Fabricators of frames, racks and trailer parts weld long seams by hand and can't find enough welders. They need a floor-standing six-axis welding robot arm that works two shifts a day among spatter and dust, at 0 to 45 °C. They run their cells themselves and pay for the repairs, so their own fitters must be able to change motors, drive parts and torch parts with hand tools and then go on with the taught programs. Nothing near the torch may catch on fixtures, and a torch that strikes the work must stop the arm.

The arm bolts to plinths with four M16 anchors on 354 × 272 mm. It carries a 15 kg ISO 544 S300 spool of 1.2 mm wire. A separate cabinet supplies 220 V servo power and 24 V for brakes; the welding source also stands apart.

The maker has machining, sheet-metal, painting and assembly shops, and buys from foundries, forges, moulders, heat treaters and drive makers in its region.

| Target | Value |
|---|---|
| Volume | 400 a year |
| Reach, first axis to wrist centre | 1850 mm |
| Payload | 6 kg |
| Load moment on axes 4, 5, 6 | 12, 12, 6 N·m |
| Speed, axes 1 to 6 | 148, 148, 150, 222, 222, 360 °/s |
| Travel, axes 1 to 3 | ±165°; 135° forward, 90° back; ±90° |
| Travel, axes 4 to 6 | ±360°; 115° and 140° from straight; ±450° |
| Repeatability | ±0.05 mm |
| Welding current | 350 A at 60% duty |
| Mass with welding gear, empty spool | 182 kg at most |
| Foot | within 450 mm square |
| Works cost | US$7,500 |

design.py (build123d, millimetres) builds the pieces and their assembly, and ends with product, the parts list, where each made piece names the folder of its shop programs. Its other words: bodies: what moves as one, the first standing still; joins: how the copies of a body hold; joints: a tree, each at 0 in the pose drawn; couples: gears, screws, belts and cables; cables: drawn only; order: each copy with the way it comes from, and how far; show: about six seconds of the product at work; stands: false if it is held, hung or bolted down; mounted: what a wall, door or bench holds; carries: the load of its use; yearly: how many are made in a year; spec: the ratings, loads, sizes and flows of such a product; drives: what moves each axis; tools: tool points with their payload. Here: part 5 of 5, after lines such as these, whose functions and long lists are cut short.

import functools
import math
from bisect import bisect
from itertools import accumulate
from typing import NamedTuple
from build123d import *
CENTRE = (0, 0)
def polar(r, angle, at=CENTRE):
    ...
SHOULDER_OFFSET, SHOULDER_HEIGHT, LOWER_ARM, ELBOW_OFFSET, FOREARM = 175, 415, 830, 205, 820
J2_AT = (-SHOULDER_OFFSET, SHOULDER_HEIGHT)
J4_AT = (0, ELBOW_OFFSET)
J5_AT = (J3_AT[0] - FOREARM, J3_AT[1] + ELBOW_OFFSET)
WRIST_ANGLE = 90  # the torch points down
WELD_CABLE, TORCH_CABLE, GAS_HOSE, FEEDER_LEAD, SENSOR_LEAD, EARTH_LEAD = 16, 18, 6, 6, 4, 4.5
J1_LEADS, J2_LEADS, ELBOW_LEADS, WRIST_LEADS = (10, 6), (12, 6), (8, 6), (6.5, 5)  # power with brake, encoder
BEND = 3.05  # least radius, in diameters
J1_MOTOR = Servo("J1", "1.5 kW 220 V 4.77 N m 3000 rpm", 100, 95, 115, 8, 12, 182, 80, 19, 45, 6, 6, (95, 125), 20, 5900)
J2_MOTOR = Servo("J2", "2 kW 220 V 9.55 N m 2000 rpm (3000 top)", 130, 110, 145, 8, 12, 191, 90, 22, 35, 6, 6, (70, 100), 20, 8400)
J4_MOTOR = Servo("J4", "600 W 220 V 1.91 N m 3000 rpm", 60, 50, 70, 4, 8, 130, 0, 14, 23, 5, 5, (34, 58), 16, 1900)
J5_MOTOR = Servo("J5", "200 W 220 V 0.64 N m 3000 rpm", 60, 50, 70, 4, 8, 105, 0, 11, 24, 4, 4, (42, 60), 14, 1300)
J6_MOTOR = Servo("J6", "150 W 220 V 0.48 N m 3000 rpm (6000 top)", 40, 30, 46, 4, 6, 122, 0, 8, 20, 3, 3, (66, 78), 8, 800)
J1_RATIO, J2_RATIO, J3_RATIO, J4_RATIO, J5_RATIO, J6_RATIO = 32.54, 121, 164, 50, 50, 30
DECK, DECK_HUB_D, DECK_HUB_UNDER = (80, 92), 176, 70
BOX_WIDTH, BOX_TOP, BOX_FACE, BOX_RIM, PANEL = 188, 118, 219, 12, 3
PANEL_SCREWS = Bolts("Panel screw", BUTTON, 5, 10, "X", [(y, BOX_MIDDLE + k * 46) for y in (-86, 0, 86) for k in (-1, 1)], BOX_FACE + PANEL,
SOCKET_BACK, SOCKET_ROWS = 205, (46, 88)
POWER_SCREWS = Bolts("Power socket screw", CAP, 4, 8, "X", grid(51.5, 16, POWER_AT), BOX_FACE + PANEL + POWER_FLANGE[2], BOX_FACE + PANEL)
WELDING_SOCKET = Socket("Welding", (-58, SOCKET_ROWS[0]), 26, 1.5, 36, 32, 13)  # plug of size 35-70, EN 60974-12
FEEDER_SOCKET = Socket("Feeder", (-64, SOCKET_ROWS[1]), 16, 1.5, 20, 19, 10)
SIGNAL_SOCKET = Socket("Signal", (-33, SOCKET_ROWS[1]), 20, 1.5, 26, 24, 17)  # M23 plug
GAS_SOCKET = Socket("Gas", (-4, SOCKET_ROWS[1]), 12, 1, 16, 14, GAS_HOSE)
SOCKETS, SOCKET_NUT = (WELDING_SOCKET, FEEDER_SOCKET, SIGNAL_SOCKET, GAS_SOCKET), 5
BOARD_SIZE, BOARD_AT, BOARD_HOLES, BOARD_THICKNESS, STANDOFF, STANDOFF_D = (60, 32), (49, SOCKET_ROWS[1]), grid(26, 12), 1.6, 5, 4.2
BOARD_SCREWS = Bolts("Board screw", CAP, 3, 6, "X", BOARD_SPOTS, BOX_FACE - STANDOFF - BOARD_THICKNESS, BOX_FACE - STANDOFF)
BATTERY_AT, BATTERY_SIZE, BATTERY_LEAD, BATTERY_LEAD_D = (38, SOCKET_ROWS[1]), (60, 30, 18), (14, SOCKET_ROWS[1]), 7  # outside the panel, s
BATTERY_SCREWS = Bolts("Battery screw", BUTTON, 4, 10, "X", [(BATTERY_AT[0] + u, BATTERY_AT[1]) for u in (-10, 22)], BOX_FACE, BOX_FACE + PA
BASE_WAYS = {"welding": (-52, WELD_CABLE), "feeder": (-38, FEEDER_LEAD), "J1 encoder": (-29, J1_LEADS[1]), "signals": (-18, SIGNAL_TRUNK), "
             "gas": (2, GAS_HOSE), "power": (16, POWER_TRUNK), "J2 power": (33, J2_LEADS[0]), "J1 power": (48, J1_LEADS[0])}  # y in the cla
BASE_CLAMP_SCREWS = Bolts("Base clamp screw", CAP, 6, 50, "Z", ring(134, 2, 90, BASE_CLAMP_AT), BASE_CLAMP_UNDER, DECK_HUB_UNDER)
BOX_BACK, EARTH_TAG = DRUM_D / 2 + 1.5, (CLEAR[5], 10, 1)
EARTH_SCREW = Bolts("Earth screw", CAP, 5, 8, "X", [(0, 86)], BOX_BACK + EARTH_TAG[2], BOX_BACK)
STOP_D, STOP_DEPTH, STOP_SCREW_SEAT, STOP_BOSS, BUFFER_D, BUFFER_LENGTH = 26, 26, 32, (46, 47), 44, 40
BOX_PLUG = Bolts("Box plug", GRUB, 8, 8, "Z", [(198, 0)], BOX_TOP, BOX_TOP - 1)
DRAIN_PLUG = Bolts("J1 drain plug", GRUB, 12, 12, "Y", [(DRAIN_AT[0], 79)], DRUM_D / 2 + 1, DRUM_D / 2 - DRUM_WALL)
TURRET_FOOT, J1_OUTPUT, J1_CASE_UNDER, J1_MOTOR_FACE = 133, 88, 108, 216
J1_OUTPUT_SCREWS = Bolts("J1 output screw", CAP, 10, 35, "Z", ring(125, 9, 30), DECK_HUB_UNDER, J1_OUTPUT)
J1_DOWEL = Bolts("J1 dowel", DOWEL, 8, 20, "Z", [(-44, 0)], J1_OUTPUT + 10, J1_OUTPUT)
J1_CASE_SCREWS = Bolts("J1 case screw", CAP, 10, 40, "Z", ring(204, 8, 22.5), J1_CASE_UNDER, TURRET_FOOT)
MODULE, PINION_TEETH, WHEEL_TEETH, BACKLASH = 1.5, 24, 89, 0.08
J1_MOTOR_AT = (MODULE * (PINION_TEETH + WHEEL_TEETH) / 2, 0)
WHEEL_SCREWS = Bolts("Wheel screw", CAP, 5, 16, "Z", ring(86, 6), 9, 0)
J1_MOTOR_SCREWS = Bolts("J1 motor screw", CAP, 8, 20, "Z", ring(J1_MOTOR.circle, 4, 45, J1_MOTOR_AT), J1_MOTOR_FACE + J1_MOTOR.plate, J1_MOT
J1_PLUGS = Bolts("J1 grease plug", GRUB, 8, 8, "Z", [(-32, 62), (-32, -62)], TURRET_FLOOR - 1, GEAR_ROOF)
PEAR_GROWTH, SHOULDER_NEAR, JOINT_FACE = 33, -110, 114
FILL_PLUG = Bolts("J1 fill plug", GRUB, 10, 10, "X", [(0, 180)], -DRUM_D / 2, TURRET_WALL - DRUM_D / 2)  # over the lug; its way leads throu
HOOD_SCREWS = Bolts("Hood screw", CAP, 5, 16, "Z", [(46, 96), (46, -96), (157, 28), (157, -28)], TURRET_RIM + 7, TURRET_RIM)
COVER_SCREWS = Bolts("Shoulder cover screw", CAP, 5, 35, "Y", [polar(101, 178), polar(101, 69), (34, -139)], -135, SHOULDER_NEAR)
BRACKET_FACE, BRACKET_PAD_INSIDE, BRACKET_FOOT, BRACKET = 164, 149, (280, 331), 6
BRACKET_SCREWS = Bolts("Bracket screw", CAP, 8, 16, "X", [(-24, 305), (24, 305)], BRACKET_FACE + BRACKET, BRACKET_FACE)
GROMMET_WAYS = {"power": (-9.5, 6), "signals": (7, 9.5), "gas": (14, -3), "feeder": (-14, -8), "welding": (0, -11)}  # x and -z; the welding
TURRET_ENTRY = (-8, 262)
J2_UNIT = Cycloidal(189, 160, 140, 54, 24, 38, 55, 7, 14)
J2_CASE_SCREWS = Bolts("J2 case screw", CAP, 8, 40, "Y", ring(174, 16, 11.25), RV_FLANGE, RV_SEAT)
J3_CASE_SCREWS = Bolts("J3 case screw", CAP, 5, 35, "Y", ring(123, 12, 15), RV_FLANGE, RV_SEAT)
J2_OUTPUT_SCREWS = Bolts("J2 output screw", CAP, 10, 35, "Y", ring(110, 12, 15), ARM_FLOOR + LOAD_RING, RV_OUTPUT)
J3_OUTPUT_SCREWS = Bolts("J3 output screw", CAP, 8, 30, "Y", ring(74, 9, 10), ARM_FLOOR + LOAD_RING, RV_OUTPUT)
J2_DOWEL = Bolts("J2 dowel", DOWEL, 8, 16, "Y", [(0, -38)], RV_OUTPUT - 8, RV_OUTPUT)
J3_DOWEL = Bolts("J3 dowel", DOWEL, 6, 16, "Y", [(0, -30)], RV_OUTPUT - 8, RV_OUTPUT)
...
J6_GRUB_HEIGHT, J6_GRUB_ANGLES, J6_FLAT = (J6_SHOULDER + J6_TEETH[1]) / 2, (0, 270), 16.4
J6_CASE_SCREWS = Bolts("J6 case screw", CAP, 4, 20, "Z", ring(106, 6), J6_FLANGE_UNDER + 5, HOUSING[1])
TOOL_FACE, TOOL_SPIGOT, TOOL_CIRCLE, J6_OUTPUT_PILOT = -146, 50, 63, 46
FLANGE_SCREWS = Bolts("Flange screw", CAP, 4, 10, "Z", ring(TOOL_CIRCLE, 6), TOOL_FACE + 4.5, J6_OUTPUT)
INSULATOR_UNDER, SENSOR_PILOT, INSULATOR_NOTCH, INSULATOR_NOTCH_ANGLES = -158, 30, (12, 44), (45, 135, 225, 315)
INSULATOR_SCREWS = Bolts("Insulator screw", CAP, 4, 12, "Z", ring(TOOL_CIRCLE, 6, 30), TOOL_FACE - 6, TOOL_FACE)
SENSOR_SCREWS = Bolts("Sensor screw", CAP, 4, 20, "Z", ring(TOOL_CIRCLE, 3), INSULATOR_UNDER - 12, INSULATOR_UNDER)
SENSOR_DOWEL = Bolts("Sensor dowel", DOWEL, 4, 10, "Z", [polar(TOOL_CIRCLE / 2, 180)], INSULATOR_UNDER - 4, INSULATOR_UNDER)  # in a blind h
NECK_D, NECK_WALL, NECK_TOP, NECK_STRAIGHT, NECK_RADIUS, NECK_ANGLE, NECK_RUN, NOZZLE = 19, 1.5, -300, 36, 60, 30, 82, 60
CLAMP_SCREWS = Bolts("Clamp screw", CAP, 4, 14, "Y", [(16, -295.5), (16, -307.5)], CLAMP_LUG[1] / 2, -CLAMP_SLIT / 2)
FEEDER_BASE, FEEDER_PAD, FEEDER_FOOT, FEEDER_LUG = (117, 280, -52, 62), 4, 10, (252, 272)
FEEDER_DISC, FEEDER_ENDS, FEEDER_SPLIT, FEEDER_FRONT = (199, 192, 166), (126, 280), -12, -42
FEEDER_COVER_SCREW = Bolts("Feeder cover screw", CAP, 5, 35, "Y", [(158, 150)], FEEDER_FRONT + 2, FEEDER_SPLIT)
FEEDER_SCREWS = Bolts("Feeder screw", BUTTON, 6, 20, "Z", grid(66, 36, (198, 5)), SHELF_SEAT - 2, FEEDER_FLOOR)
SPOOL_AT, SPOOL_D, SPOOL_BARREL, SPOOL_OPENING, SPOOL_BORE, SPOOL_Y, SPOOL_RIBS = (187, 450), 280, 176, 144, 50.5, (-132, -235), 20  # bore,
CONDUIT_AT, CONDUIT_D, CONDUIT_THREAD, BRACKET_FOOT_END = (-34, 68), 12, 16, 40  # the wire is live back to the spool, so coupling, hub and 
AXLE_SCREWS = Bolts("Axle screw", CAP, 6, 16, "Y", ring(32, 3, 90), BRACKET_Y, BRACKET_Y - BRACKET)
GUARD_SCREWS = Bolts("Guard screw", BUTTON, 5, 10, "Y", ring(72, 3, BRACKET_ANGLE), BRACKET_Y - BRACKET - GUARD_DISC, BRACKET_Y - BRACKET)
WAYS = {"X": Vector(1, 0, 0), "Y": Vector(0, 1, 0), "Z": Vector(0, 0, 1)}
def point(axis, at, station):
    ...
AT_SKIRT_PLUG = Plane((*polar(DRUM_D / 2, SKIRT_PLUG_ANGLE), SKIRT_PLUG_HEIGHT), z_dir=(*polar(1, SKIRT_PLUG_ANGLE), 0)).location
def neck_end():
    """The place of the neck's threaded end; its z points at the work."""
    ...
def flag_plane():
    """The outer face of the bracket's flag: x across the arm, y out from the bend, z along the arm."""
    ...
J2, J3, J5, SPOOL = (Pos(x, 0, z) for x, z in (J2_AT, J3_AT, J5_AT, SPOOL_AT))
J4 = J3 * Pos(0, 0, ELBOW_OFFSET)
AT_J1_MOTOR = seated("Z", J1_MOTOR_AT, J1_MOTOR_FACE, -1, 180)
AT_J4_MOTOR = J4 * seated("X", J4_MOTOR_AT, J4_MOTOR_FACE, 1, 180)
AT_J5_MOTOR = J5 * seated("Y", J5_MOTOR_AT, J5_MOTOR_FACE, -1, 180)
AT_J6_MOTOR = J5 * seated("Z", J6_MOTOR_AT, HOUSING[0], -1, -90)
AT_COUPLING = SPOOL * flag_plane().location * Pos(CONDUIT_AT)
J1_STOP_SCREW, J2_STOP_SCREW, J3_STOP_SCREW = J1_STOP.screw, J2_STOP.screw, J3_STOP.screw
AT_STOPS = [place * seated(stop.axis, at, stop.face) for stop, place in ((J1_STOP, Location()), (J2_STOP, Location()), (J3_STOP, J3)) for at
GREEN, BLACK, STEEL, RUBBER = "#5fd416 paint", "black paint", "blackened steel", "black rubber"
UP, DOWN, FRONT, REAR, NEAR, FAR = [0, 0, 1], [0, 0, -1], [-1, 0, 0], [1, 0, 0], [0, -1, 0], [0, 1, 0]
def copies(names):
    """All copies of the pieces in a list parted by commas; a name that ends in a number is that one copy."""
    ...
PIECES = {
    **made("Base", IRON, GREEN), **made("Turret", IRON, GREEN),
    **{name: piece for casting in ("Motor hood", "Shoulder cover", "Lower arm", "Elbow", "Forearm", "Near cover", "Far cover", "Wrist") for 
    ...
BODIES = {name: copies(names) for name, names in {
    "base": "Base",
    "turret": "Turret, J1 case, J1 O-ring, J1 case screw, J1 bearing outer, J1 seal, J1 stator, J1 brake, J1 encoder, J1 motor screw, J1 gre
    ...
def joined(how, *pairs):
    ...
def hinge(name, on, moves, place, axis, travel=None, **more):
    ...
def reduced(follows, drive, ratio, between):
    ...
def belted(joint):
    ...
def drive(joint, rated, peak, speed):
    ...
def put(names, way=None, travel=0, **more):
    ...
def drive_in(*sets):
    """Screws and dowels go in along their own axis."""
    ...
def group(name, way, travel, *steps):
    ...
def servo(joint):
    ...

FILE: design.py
def keyed_on(joint, hub, way, copy=1):
    return [put(hub, way, 50), put(f"{joint} end washer-{copy}", way, 10), put(f"{joint} end screw-{copy}", way, 20)]


def cycloidal_drive(joint, case_screws, motor_screws, gear_screw, plugs):
    return [*drive_in(plugs), put(f"{joint} seal", NEAR, 140),
            *group(f"{joint} reducer", FAR, 110, put(f"{joint} case, {joint} carrier"), put(f"{joint} O-ring", NEAR, 20)), *drive_in(case_screws),
            *group(f"{joint} motor", NEAR, 200, put(servo(joint)), put(f"{joint} input gear", FAR, 40), *drive_in(gear_screw)), *drive_in(motor_screws)]


def stop_on(screw, *numbers):
    way, named = WAYS[screw.axis], lambda piece: ", ".join(f"{piece}-{k}" for k in numbers)
    return [put(named("Buffer"), way, 10), put(named("Stop pin"), way, STOP_DEPTH + BUFFER_LENGTH + 4), *drive_in(screw)]


ALONG_FLAG, ALONG_NOZZLE = flag_plane().z_dir, Plane(neck_end()).z_dir
# Every screw goes in with threadlocker and every grease plug with thread sealant; the order names neither
ORDER = [
    put("Turret"),
    *group("J1 reducer", DOWN, 80, put("J1 case, J1 carrier, J1 centre gear"), put("J1 O-ring", UP, 30), put("J1 wheel", UP, 35), *drive_in(WHEEL_SCREWS), put("J1 bearing inner, J1 bearing outer", UP, 15)),
    *drive_in(J1_CASE_SCREWS),
    *group("base", DOWN, 60, put("Base"), *drive_in(J1_DOWEL), put("J1 face O-ring, Drain O-ring", UP, 10), *stop_on(J1_STOP_SCREW, 1), put("Earth tag-1", REAR, 10), *drive_in(EARTH_SCREW, BOX_PLUG, DRAIN_PLUG)),
    *drive_in(J1_OUTPUT_SCREWS), put("J1 tube", DOWN, 220), put("J1 seal, J1 motor O-ring", UP, 130), *drive_in(J1_PLUGS, FILL_PLUG), put("Skirt plug", Plane(AT_SKIRT_PLUG).z_dir, 12),
    *group("J1 motor", UP, 170, put(servo("J1")), *keyed_on("J1", "J1 pinion", DOWN)), *drive_in(J1_MOTOR_SCREWS),
    *cycloidal_drive("J2", J2_CASE_SCREWS, J2_MOTOR_SCREWS, J2_GEAR_SCREW, J2_PLUGS),
    *stop_on(J2_STOP_SCREW, 2, 3), put("Turret grommet", FAR, 25),
    *group("lower arm", FAR, 50, put("Lower arm"), *drive_in(J2_DOWEL, J3_DOWEL, ARM_PLUGS), put("Hub O-ring", NEAR, 10)), put("J2 load ring, J3 load ring", FAR, 65), *drive_in(J2_OUTPUT_SCREWS),
    *group("elbow", NEAR, 60, put("Elbow"), *cycloidal_drive("J3", J3_CASE_SCREWS, J3_MOTOR_SCREWS, J3_GEAR_SCREW, J3_PLUGS), *stop_on(J3_STOP_SCREW, 4, 5), *drive_in(WEB_PLUG),
           put("Elbow grommet", FAR, 15), put("Power bush-1, Lead bush-1, Lead bush-2, Lead bush-3", REAR, 14), put("Power bush-2, Lead bush-4", UP, 14),
           put("Plug block", path=[[0, 0, 8], [0, -70, 0]]), *drive_in(BLOCK_SCREWS)),
    *drive_in(J3_OUTPUT_SCREWS),
    *group("J4 reducer", FRONT, 290, put("J4 case, J4 output, J4 wave generator"), put("J4 shaft", REAR, 10), *drive_in(J4_SHAFT_SCREWS)), *drive_in(J4_CASE_SCREWS),
    put("J4 bearing inner, J4 bearing outer", REAR, 65), put("J4 pulley", REAR, 55), *drive_in(J4_PULLEY_SCREWS), put("J4 motor plate", REAR, 55), *drive_in(J4_PLATE_SCREWS),
    put(servo("J4"), FRONT, 40), *drive_in(J4_MOTOR_SCREWS), put("J4 belt", REAR, 45), *keyed_on("J4", "J4 motor pulley", REAR), *drive_in(CASE_PLUG),
    *group("forearm", FRONT, 310, put("Forearm"), put("J4 tube", REAR, 40), *drive_in(FOREARM_DOWEL)), *drive_in(FOREARM_SCREWS), put("Tube grommet", FRONT, 20),
    *group("wrist", FRONT, 140, put("Wrist"), *drive_in(J5_DOWEL, HOUSING_DOWELS)),
    put("J5 case, J5 output, J5 wave generator", NEAR, 60), *drive_in(J5_CASE_SCREWS, J5_OUTPUT_SCREWS),
    put("Output housing", DOWN, 15), *drive_in(HOUSING_SCREWS),
    *group("J6 reducer", DOWN, 45, put("J6 case, J6 output, J6 wave generator"), put("J6 pulley", UP, 20),
           *[put(f"J6 set screw-{k + 1}", (*polar(1, angle), 0), 10) for k, angle in enumerate(J6_GRUB_ANGLES)], put("J6 belt", UP, 10)), *drive_in(J6_CASE_SCREWS),
    # the belt's free end is held through the window while the motor's pulley comes down into it
    *group("J6 motor", UP, 175, put(servo("J6")), *keyed_on("J6", "J6 motor pulley", DOWN)), put("J6 nut plate", FAR, 50), put("J6 motor screw", UP, 150), put("Belt lid", FAR, 10), *drive_in(BELT_LID_SCREWS),
    put("J6 tube", DOWN, 65), *group("tool flange", DOWN, 20, put("Tool flange"), put("Flange dowel", DOWN, 20)), *drive_in(FLANGE_SCREWS),
    put("Stub spacer", FAR, 20), *group("stub shaft", FAR, 20, put("Stub shaft"), put("J5 bearing inner, J5 bearing outer", NEAR, 20)), *drive_in(STUB_SCREWS), put("Stub sleeve", FAR, 15),
    put(servo("J5"), FAR, 160), put("J5 motor plate", NEAR, 35), *drive_in(J5_PLATE_SCREWS, J5_MOTOR_SCREWS),
    *keyed_on("J5", "J5 motor pulley", NEAR), put("J5 belt", NEAR, 20), *keyed_on("J5", "J5 pulley", NEAR, 2),
    # the harness is drawn in and plugged, the joints are greased, and the covers close
    *group("connector panel", REAR, 40, put("Connector panel"), put("Standoff", REAR, 12), put("Power socket", REAR, 20), *drive_in(POWER_SCREWS),
           *[step for socket in SOCKETS for step in (put(f"{socket.name} socket", REAR, 20), put(f"{socket.name} socket nut", FRONT, 20))],
           put("Battery pack", REAR, 10), *drive_in(BATTERY_SCREWS), put("Battery board", FRONT, 10), *drive_in(BOARD_SCREWS)), *drive_in(PANEL_SCREWS),
    put("Base clamp", DOWN, 75), put("Base clamp cap", DOWN, 50), *drive_in(BASE_CLAMP_SCREWS),
    put("Harness clamp, Earth tag-2", FAR, 60), put("Harness clamp cap", FAR, 45), *drive_in(HARNESS_CLAMP_SCREWS, ARM_EARTH_SCREW),
    put("Arm lid", FAR, 10), put("Arm cap", FAR, 10), *drive_in(ARM_LID_SCREWS, ARM_CAP_SCREWS), put("Cap grommet", FAR, 15), put("Cable clip", FAR, 10), *drive_in(CLIP_SCREWS),
    put("Guard spacer", REAR, 50), put("Lead guard", REAR, 25), *drive_in(LEAD_GUARD_SCREWS),
    put("Motor hood", UP, 100), put("Shoulder cover", NEAR, 80), put("Junction lid", NEAR, 10), put("Drive lid", REAR, 10),
    put("Wrist cap", UP, 10), put("Near cover", NEAR, 12), put("Far cover", FAR, 12),
    *drive_in(HOOD_SCREWS, COVER_SCREWS, JUNCTION_SCREWS, DRIVE_LID_SCREWS, WRIST_CAP_SCREWS, NEAR_COVER_SCREWS, FAR_COVER_SCREWS),
    # welding gear
    put("Feeder shelf", UP, 6), *drive_in(SHELF_SCREWS), put("Torch coupling", REAR, 12), *drive_in(TORCH_COUPLING_SCREWS),
    put("Feeder insulator", UP, 10), put("Feeder, Feeder cover, Drive roll, Pressure roll", UP, 10), put("Feeder bush", DOWN, 10), *drive_in(FEEDER_SCREWS, FEEDER_COVER_SCREW),
    *group("spool bracket", REAR, 20, put("Spool bracket"), put("Conduit coupling", ALONG_FLAG, 15), put("Coupling nut", -ALONG_FLAG, 12),
           *group("guard", NEAR, 125, put("Guard disc"), put("Guard band", NEAR, 10)), *drive_in(GUARD_SCREWS), put("Spool axle, Spool hub", NEAR, 125), *drive_in(AXLE_SCREWS)),
    *drive_in(BRACKET_SCREWS),
    put("Torch insulator", DOWN, 10), *drive_in(INSULATOR_SCREWS, SENSOR_DOWEL), put("Collision sensor", DOWN, 10), *drive_in(SENSOR_SCREWS), put("Neck O-ring", DOWN, 18), put("Neck clamp", DOWN, 25),
    *group("neck", DOWN, 38, put("Neck conductor"), put("Neck sleeve", along="Neck conductor-1"), put("Torch neck", along="Neck sleeve-1")), *drive_in(CLAMP_SCREWS),
    put("Tip holder", ALONG_NOZZLE, 12), put("Nozzle bush", ALONG_NOZZLE, 32), put("Contact tip", ALONG_NOZZLE, 10), put("Gas nozzle", ALONG_NOZZLE, NOZZLE + 2),
    put("Spool", NEAR, 115), put("Spool nut", NEAR, 30),
]


def way(body, place, radius, *bends):
    """Points and headings of a cable that is fast to one body and runs straight from bend to bend."""
    bends = [(place * Pos(*at)).position for at in bends]
    stations = [(bends[0], bends[1] - bends[0])]
    for a, b, c in zip(bends, bends[1:], bends[2:]):
        come, leave = (b - a).normalized(), (c - b).normalized()
        half = math.radians(come.get_angle(leave)) / 2
        crown = [(b + (leave - come).normalized() * radius * (1 / math.cos(half) - 1), come + leave)] if half > 0.4 else []
        stations += [(b - come * radius * math.tan(half), come), *crown, (b + leave * radius * math.tan(half), leave)]
    stations.append((bends[-1], bends[-1] - bends[-2]))
    return [[body, [round(v, 1) for v in at], [round(v, 3) for v in heading.normalized()]]
            for k, (at, heading) in enumerate(stations) if k == 0 or (at - stations[k - 1][0]).length > 1]


def at_one(body, place, at, heading):
    return [[body, [round(v, 1) for v in (place * Pos(*at)).position], [round(v, 3) for v in heading]]]


def cable(d, *ways, finish=RUBBER):
    return {"d": d, "finish": finish, "through": [station for run in ways for station in run]}


HOME, LOOP_Y, EARTH, UNDER_COVER = Location(), 215, "#c8d400 rubber", SLEEVE_FACE + 4.3
STARTS = {"welding": WELDING_SOCKET.at, "feeder": FEEDER_SOCKET.at, "gas": GAS_SOCKET.at, "signals": (SIGNAL_SOCKET.at[0], SOCKET_ROWS[1] - 4),
          "J1 encoder": (SIGNAL_SOCKET.at[0] - 5, SOCKET_ROWS[1] + 4), "J2 encoder": (SIGNAL_SOCKET.at[0] + 5, SOCKET_ROWS[1] + 4)}  # the others leave the power socket in their lanes
IN_J1_TUBE = {"welding": (-14, 4), "power": (-2, 15.5), "signals": (12.5, 11), "feeder": (0, 1), "gas": (16.5, 0), "J1 power": (5, -16), "J1 encoder": (14, -9), "J2 power": (-9, -13), "J2 encoder": (8, -2)}
TURN_FROM, TURN_PITCH, TURN_END, TURN_LAYERS = 40, 20, -400, (LEAD_GUARD[1] + 4.5, LEAD_GUARD[1] + 9.5)  # the wrist leads' slack turn: radius, growth a turn, last angle, stations
J6_LOOPS = (27, 16)  # radii of the J6 leads' half turns over the J5 axis, which unwind as the torch rises


def from_base(name, *bends):
    """From a socket through the base clamp and up the J1 tube; J1 twists the 400 mm between that clamp and the next hold."""
    (lane, d), spot, level = BASE_WAYS[name], IN_J1_TUBE[name], SOCKET_ROWS[0]
    (y, z), low, drop = STARTS.get(name, (lane, level)), min(level, DECK_HUB_UNDER - 4 - BEND * d), SOCKET_BACK - 2 * d
    return (way("base", HOME, BEND * d, (SOCKET_BACK, y, z), (drop, y, z), (drop - 23, lane, level), (88, lane, level), (55, lane + 0.4 * (spot[1] - lane), low), (*spot, low), (*spot, J1_OUTPUT - 10))
            + way("turret", HOME, BEND * d, (*spot, J1_MOTOR_FACE - 16), (*spot, bends[0][2]), *bends))


def turret_lead(name, *bends):
    return cable(BASE_WAYS[name][1], from_base(name, *bends))


def out_of_turret(name):
    x, z = TURRET_ENTRY[0] + GROMMET_WAYS[name][0], TURRET_ENTRY[1] - GROMMET_WAYS[name][1]
    return x, z, from_base(name, (x, 85, z), (x, JOINT_FACE + 10, z))


def trunk(name, *bends):
    """Out of the turret, into the lower arm on the J2 axis, through its clamp, out on the J3 axis, and into the junction box."""
    (u, v), d, (x, z, to_grommet), (p, q) = (GROMMET_WAYS[name][0], -GROMMET_WAYS[name][1]), BASE_WAYS[name][1], out_of_turret(name), ELBOW_ENTRY
    in_arm = [(ARM_WAYS[name] + along, HARNESS_Y, height) for along, height in ((2, 90), (45, 230), (ARM_WINDOW_AT[0], 380), (ARM_WINDOW_AT[0], 480), (52, 640), (2, 740))]
    return cable(d, to_grommet, at_one("turret", HOME, (x - 20, LOOP_Y, z + 18), Vector(-0.5, 0.73, 0.46)),
                 way("lower arm", J2, BEND * d, (u, ARM_BACK + 10, v), (u, HARNESS_Y, v), *in_arm, (u, HARNESS_Y, LOWER_ARM + v), (u, ARM_BACK + 10, LOWER_ARM + v)),
                 at_one("elbow", J3, (p + u + 22, LOOP_Y, q + v - 14), Vector(-0.57, -0.73, 0.37)),
                 way("elbow", J3, BEND * d, (p + u, JOINT_FACE + 10, q + v), *[(p + u, *at, q + v) if len(at) == 1 else at for at in bends]))


def welding_cable():
    """It leaves the harness at the turret and runs in free air, with a loop of 550 mm at J2 and one of 450 at J3."""
    (x, z, to_grommet), radius, (lug, reach) = out_of_turret("welding"), BEND * WELD_CABLE, TORCH_COUPLING_LUG
    clipped = [(u, CLIP_Y, v + run) for (u, v), _ in CLIPS for run in (-25, 25)]
    return cable(WELD_CABLE, to_grommet, way("turret", HOME, radius, (x, JOINT_FACE + 12, z), (x, 140, z), (x + 45, 330, z + 20), (-130, 330, 250), (-130, CLIP_Y, 250), (-130, CLIP_Y, 305)),
                 way("lower arm", J2, radius, *clipped), at_one("lower arm", J3, (-38, 285, 150), UP),
                 at_one("elbow", J4, (lug, LOOP_Y, 17), NEAR), way("elbow", J4, 0, (lug, reach + 16, 0), (lug, reach - 12, 0)))


def to_belt_room(d, socket_at, x, y):
    """From a socket of the plug block, under the lead guard's edge, to the station x behind it."""
    return way("elbow", J3, BEND * d, (*socket_at, BLOCK[5]), (*socket_at, 122), (-92, y - 22, 122), (x, y, 146), (x, y + 8, 158))


def wrist_lead(lane, *ways):
    """From the plug block round a slack turn behind the lead guard, which gives J4 its length and halves the twist, and through the J4 tube."""
    d, x, spot, inner = WRIST_LEADS[lane % 2], TURN_LAYERS[lane % 2], IN_J4_TUBE[lane], IN_J4_TUBE_ANGLES[lane] - 100
    turn = [at_one("elbow", J4, (x, *polar(TURN_FROM + TURN_PITCH * (inner - angle) / 360, angle)), (0, *polar(1, angle + 90))) for angle in range(inner, TURN_END + 15, -45)[::-1]]
    return cable(d, to_belt_room(d, WRIST_SOCKETS[-1 - lane], x, 31 - 7 * lane), *turn,
                 way("elbow", J4, BEND * d, (x, *polar(20, IN_J4_TUBE_ANGLES[lane] - 90, spot)), (x, *spot), (J4_TUBE_END - 20, *spot)), *ways)


def j5_lead(k):
    (y, z), socket_y, socket_z = IN_J4_TUBE[k], J5_MOTOR_FACE + J5_MOTOR.plugs[k], J5_MOTOR_AT[1] - J5_MOTOR.flange / 2 - 7
    return wrist_lead(k, way("forearm", J5, BEND * WRIST_LEADS[k], (FOREARM_FLANGE[0] + 14, y, z), (390, y, z), (360, socket_y, socket_z), (J5_MOTOR_AT[0] + 9, socket_y, socket_z)))

def j6_lead(k):
    spot, x, z, loop, radius = IN_J4_TUBE[k + 2], J6_MOTOR.flange / 2 + 3.5, HOUSING[0] + J6_MOTOR.plugs[k], J6_LOOPS[k], BEND * WRIST_LEADS[k]
    y, level = UNDER_COVER, 36 - 10 * k
    return wrist_lead(k + 2, way("forearm", J5, 30, (FOREARM_FLANGE[0] + 14, *spot), (380, *spot), (290, 26, level - 12), (215, 66, level), (175, y, level), (60, y, z + 2 * loop), (0, y, z + 2 * loop)),
                      at_one("forearm", J5, (-loop, y, z + loop), DOWN), way("wrist", J5, radius, (0, y, z), (x, y, z), (x, J6_MOTOR_AT[1] + 6, z)))


J1_SOCKET_Y, J2_SOCKET_Z, J4_SOCKET_Z = J1_MOTOR.flange / 2 + 10, SHOULDER_HEIGHT - J2_MOTOR.flange / 2 - 12, ELBOW_OFFSET - J4_MOTOR.flange / 2 - 9
COUPLING_MOUTH, COUPLING_THROAT = (AT_COUPLING * Pos(0, 0, 5)).position, (AT_COUPLING * Pos(0, 0, -BRACKET - 7)).position
EARTH_AT, BOARD_PLUGS = ARM_EARTH_SCREW.spots[0], BOARD_SIZE[0] / 2 - 9

# Rails, all from the cabinet (three-phase 380 V, 5 kVA), which is left out with its drives, pendant and stop buttons:
#   220 V servo power  power socket    six drives; peak J1 25 A, J2 32 A (40 A contacts; leads of their own, 1.5 and 2.5 mm2), J3 13 A, J4 11 A, J5 5 A, J6 4 A (16 A contacts).
#                                      J3 and J4 (0.75 mm2) and J5 and J6 (0.34 mm2) share the power trunk as far as the plug block.
#   24 V brakes, 3 A   power socket    one relay a brake, and a pair in each motor's power lead; a stop button or the gate drops the drives' torque and these relays.
#   5 V encoders, 1 A  signal socket   each drive's encoder input; J1 and J2 by their own leads, J3 to J6 by the signal trunk and the plug block.
#   3.6 V, under 1 mA  battery pack    through the fuse and diode of the battery board to the signal socket; it keeps the encoders' turns.
#   24 V sensor, 20 mA signal socket   the collision sensor's closed contact lies in the stop circuit: signal trunk, plug block, sensor lead, and a pair in the torch cable,
#                                      with slip rings in the swivels at both its ends, so that neither J4 nor J6 twists it.
#   earth              power socket    a core in each motor's lead; one lead to the base's earth screw, and one from the power trunk to the lower arm's.
#   welding, 350 A     welding socket  at 60% duty, from the welding source by 70 mm2 to the torch coupling, on by 50 mm2 in the torch cable and the neck's conductor to the tip,
#                                      and back through the work's own cable. Wire, spool, feeder, coupling and neck are insulated from the robot.
#   24 V feeder, 4 A   feeder socket   the feeder lead, to its motor and gas valve; the hose from the gas socket ends at that valve, and the gas goes on with the wire.
# The cabinet holds the fuses of all rails but the battery's. The plugs at the cables' ends are left out
CABLES = [
    *[trunk(name, (60,), (*at, 122), (*at, BLOCK[5])) for name, at in TRUNK_SOCKETS.items()],
    welding_cable(),
    *[trunk(name, (y,), (-100, y, z), (40, y, z), (90, y - 26, z), (FEEDER_BASE[0], y - 26, z)) for name, (y, z) in zip(("gas", "feeder"), FEEDER_LINE_HOLES)],
    cable(EARTH_LEAD, way("base", HOME, 14, (SOCKET_BACK, 8, 58), (BOX_BACK + 3.5, 8, 58), (BOX_BACK + 3.5, 3, EARTH_SCREW.spots[0][1] - 5)), finish=EARTH),
    cable(EARTH_LEAD, way("lower arm", J2, 14, (48, HARNESS_Y - 8, 300), (EARTH_AT[0] - 5, HARNESS_SEAT + 3.5, 360), (EARTH_AT[0], HARNESS_SEAT + 3.5, EARTH_AT[1] - 5)), finish=EARTH),
    *[turret_lead(name, (12, J1_SOCKET_Y, J1_MOTOR_FACE + back), (J1_MOTOR_AT[0] - 12, J1_SOCKET_Y, J1_MOTOR_FACE + back)) for name, back in zip(("J1 power", "J1 encoder"), J1_MOTOR.plugs)],
    *[turret_lead(name, (-105, J2_UNIT.motor_face - back, 298), (-135, J2_UNIT.motor_face - back, J2_SOCKET_Z), (J2_AT[0] + 12, J2_UNIT.motor_face - back, J2_SOCKET_Z))
      for name, back in zip(("J2 power", "J2 encoder"), J2_MOTOR.plugs)],
    *[cable(d, way("elbow", J3, BEND * d, (BLOCK[1], y, z), (-48, y, z), (-26, y, z - 9), (-10, y, z - 9))) for d, (y, z) in zip(ELBOW_LEADS, J3_LEAD_HOLES)],
    *[cable(d, way("elbow", J3, BEND * d, (*at, BLOCK[5]), (*at, 90), (x, y, 125), (x, y, J4_SOCKET_Z + 11), (x, J4_MOTOR_AT[0] + 10, J4_SOCKET_Z))) for d, at, (x, y) in zip(ELBOW_LEADS, J4_SOCKETS, J4_LEAD_HOLES)],
    *[lead(k) for lead in (j5_lead, j6_lead) for k in (0, 1)],
    cable(SENSOR_LEAD, to_belt_room(SENSOR_LEAD, SENSOR_SOCKET, BARREL_REAR - 3, -8), at_one("elbow", J4, (BARREL_REAR - 3, 0, -TORCH_COUPLING_PILOT / 2), UP)),
    cable(3, way("base", HOME, 10, (BOX_FACE + PANEL, *BATTERY_LEAD), (190, *BATTERY_LEAD), (190, BOARD_AT[0] + BOARD_PLUGS, BOARD_AT[1]), (206, BOARD_AT[0] + BOARD_PLUGS, BOARD_AT[1]))),  # battery to board
    cable(3, way("base", HOME, 10, (206, BOARD_AT[0] - BOARD_PLUGS, BOARD_AT[1]), (183, BOARD_AT[0] - BOARD_PLUGS, 98), (183, SIGNAL_SOCKET.at[0], 101), (SOCKET_BACK, SIGNAL_SOCKET.at[0], 96))),  # board to encoders
    cable(CONDUIT_D, way("elbow", J4, 0, (FEEDER_ENDS[0], *CENTRE), (TORCH_COUPLING_BODY[1] - 8, *CENTRE))),  # wire and gas, from the feeder to the torch coupling
    cable(TORCH_CABLE, way("elbow", J4, 0, (TORCH_COUPLING_SCREWS.face + 8, *CENTRE), (J4_TUBE_END - 20, *CENTRE)),  # torch cable: it arches in the forearm, a little longer than the straight wrist needs
          way("forearm", J5, 200, (FOREARM_FLANGE[0] + 14, 0, 0), (300, 0, 0), (170, 0, 46)), at_one("forearm", J5, (100, 0, 52), FRONT),
          *[at_one(body, J5, (0, 0, z), DOWN) for body, z in (("wrist", BRIDGE_TOP + 8), ("wrist", HOUSING_DECK), ("flange", INSULATOR_UNDER - 30))]),
    cable(4, way("flange", J5, NECK_RADIUS, (0, 0, INSULATOR_UNDER - 30), (0, 0, NECK_TOP - NECK_STRAIGHT - NECK_RADIUS * math.tan(math.radians(NECK_ANGLE / 2))),
                 tuple((neck_end() * Pos(0, 0, 21)).position)), finish="steel"),  # liner: leads the wire to the contact tip, with the gas round it
    # wire conduit: 2 m long, for the 1720 mm between coupling and feeder with the arm stretched out; its slack bows to the far side
    cable(CONDUIT_D, at_one("turret", HOME, COUPLING_MOUTH, ALONG_FLAG), at_one("turret", HOME, (570, -20, 680), (0.6, 0.78, 0.18)), at_one("turret", HOME, (800, 485, 1000), (-0.42, 0.21, 0.88)),
          at_one("elbow", J3, (740, 385, -20), (-0.65, -0.64, 0.41)), at_one("elbow", J3, (350, 32, 175), (-0.76, -0.57, 0.31)), at_one("elbow", J3, (FEEDER_ENDS[1] - 8, *J4_AT), FRONT)),
    cable(1.2, way("turret", HOME, 0, tuple((SPOOL * Pos(point("Y", polar(SPOOL_BARREL / 2 + 0.6, -27), COUPLING_THROAT.Y))).position), COUPLING_THROAT), finish="copper"),  # welding wire
]

product = {
    "name": "Six-axis welding robot",
    "yearly": 400,
    "pieces": PIECES,
    "bodies": BODIES,
    "joins": [*joined("press", ("J1 dowel", "Base"), ("J2 dowel, J3 dowel", "Lower arm"), ("J4 dowel", "Forearm"), ("J5 dowel, Housing dowel", "Wrist"), ("Flange dowel", "Tool flange"),
                      ("Sensor dowel", "Torch insulator"), ("Stub sleeve", "Stub shaft"),
                      ("Standoff", "Connector panel"), ("J1 bearing inner", "J1 centre gear"), ("J4 bearing inner", "J4 shaft"), ("J5 bearing inner", "Stub shaft"),
                      ("J1 bearing outer, J1 seal, J2 seal", "Turret"), ("J4 bearing outer, J3 seal", "Elbow"), ("J5 bearing outer, Tube grommet", "Forearm")),
              # Plain dowels, bearing bores and lip seals are drawn without the oversize that they are sold with, and the standoffs are self-clinching
              *joined("press", ("Gas nozzle, Tip holder", "Nozzle bush")),  # the nozzle is pushed on by hand; its spring ring is left out
              *joined("snap", ("Turret grommet", "Turret"), ("Cap grommet-1", "Arm cap-1"), ("Cap grommet-2", "Arm cap-2"), ("Elbow grommet, Power bush, Lead bush", "Elbow")),
              *joined("glue", ("J1 tube", "Base"), ("J4 tube", "Forearm"), ("Guard band", "Guard disc")),  # retaining compound; solvent cement
              *joined("clamp", ("Neck clamp", "Collision sensor, Torch neck"))],
    # The ranges are the controller's. Padded stops lie just beyond both ends of J1, J2 and J3; after a hit at speed the pin and its buffer are replaced.
    "joints": [hinge("J1", "base", "turret", Location(), UP, [-165, 165]),
               hinge("J2", "turret", "lower arm", J2, NEAR, [-90, 135]),
               hinge("J3", "lower arm", "elbow", J3, NEAR, [-90, 90]),
               hinge("J4", "elbow", "forearm", J4, FRONT, [-360, 360]),
               hinge("J5", "forearm", "wrist", J5, FAR, [WRIST_ANGLE - 115, WRIST_ANGLE + 140]),
               hinge("J6", "wrist", "flange", J5, DOWN, [-450, 450]),
               hinge("J1 input", "turret", "J1 input", Location(), UP), hinge("J1 rotor", "turret", "J1 rotor", AT_J1_MOTOR, UP),
               hinge("J2 rotor", "turret", "J2 rotor", J2, NEAR), hinge("J3 rotor", "elbow", "J3 rotor", J3, NEAR),
               hinge("J4 input", "elbow", "J4 input", J4, FRONT), hinge("J4 rotor", "elbow", "J4 rotor", AT_J4_MOTOR, FRONT),
               hinge("J5 input", "forearm", "J5 input", J5, FAR), hinge("J5 rotor", "forearm", "J5 rotor", AT_J5_MOTOR, FAR),
               hinge("J6 input", "wrist", "J6 input", J5, DOWN), hinge("J6 rotor", "wrist", "J6 rotor", AT_J6_MOTOR, DOWN),
               hinge("spool", "turret", "spool", SPOOL, NEAR, holds_by=copies("Spool axle, Spool hub"))],
    "couples": [reduced("J1 input", "J1", -J1_RATIO, "J1 centre gear, J1 carrier"),
                {"follows": "J1 rotor", "drive": "J1 input", "ratio": -WHEEL_TEETH / PINION_TEETH, "between": copies("J1 pinion, J1 wheel")},
                reduced("J2 rotor", "J2", J2_RATIO, "J2 input gear, J2 carrier"), reduced("J3 rotor", "J3", -J3_RATIO, "J3 input gear, J3 carrier"),
                *[couple for joint, ratio in (("J4", J4_RATIO), ("J5", J5_RATIO), ("J6", J6_RATIO))
                  for couple in (reduced(f"{joint} input", joint, -ratio, f"{joint} wave generator, {joint} output"), belted(joint))]],
    # Rated: the motor's torque times the ratio, less 20% in a cycloidal drive and 35% at J5; at J4 and J6 less the hollow reducer's drag (1.4 and 0.64 N m at its input) and 5 to 10%.
    # Peak: three times that, or less where the reducer bears less. The controller holds J2 below its peak, to spare the J1 reducer. J3's reducer is itself rated for about 245.
    "drives": [drive("J1", 460, 1225, 148), drive("J2", 920, 2500, 148), drive("J3", 314, 610, 150), drive("J4", 78, 210, 222), drive("J5", 33, 73, 222), drive("J6", 11, 30, 360)],
    "tools": [{"on": "Tool flange-1", "at": [J5_AT[0], 0, J5_AT[1] + TOOL_FACE], "payload_kg": 6}],
    "cables": CABLES,
    "order": ORDER,
    "show": [{"move": {"J1": -40, "J2": 30, "J3": 5, "J4": 25, "J5": 20, "J6": -60}, "seconds": 1.2},
             {"move": {"J1": 0, "J2": 20, "J3": 18, "J4": 0, "J5": 30, "J6": 0, "spool": 25}, "seconds": 1.3, "steady": True},
             {"move": {"J1": 40, "J2": 30, "J3": 5, "J4": -25, "J5": 20, "J6": 60, "spool": 50}, "seconds": 1.3, "steady": True},
             {"move": {"J1": 130, "J2": -10, "J3": -15, "J4": 90, "J5": 110, "J6": 180}, "seconds": 1.3},
             {"move": {"J1": 0, "J2": 0, "J3": 0, "J4": 0, "J5": 0, "J6": 0}, "seconds": 1.4}],
    "stands": False,
    "mounted": ["Base-1"],
    "carries": [{"on": ["Tool flange-1"], "newtons": 59}, {"on": ["Spool-1"], "newtons": 150}],  # the payload, and 15 kg of wire
    "spec": {"grams": 170000 + 12000,
             "volts": 220,
             "loads": [{"on": "Spool bracket-1", "newtons": 200, "way": NEAR, "at": list((SPOOL * flag_plane().location).position)},  # a hand, and the drives' peak torque on their stops
                       *[{"on": f"Stop pin-{k + 1}", "newtons": newtons, "way": push, "at": list((AT_STOPS[k] * Pos(0, 0, BUFFER_LENGTH / 2 + 5)).position)}
                         for k, (newtons, push) in enumerate(((8750, FAR), (9400, DOWN), (25000, REAR), (4200, UP), (6800, FRONT)))]],
             "flows": [{"of": "argon", "bar": 0.2, "in": list((J5 * Pos(0, 0, INSULATOR_UNDER - 36)).position), "out": list((J5 * neck_end() * Pos(6, 0, NOZZLE - 3)).position), "bore": 2}]},
}
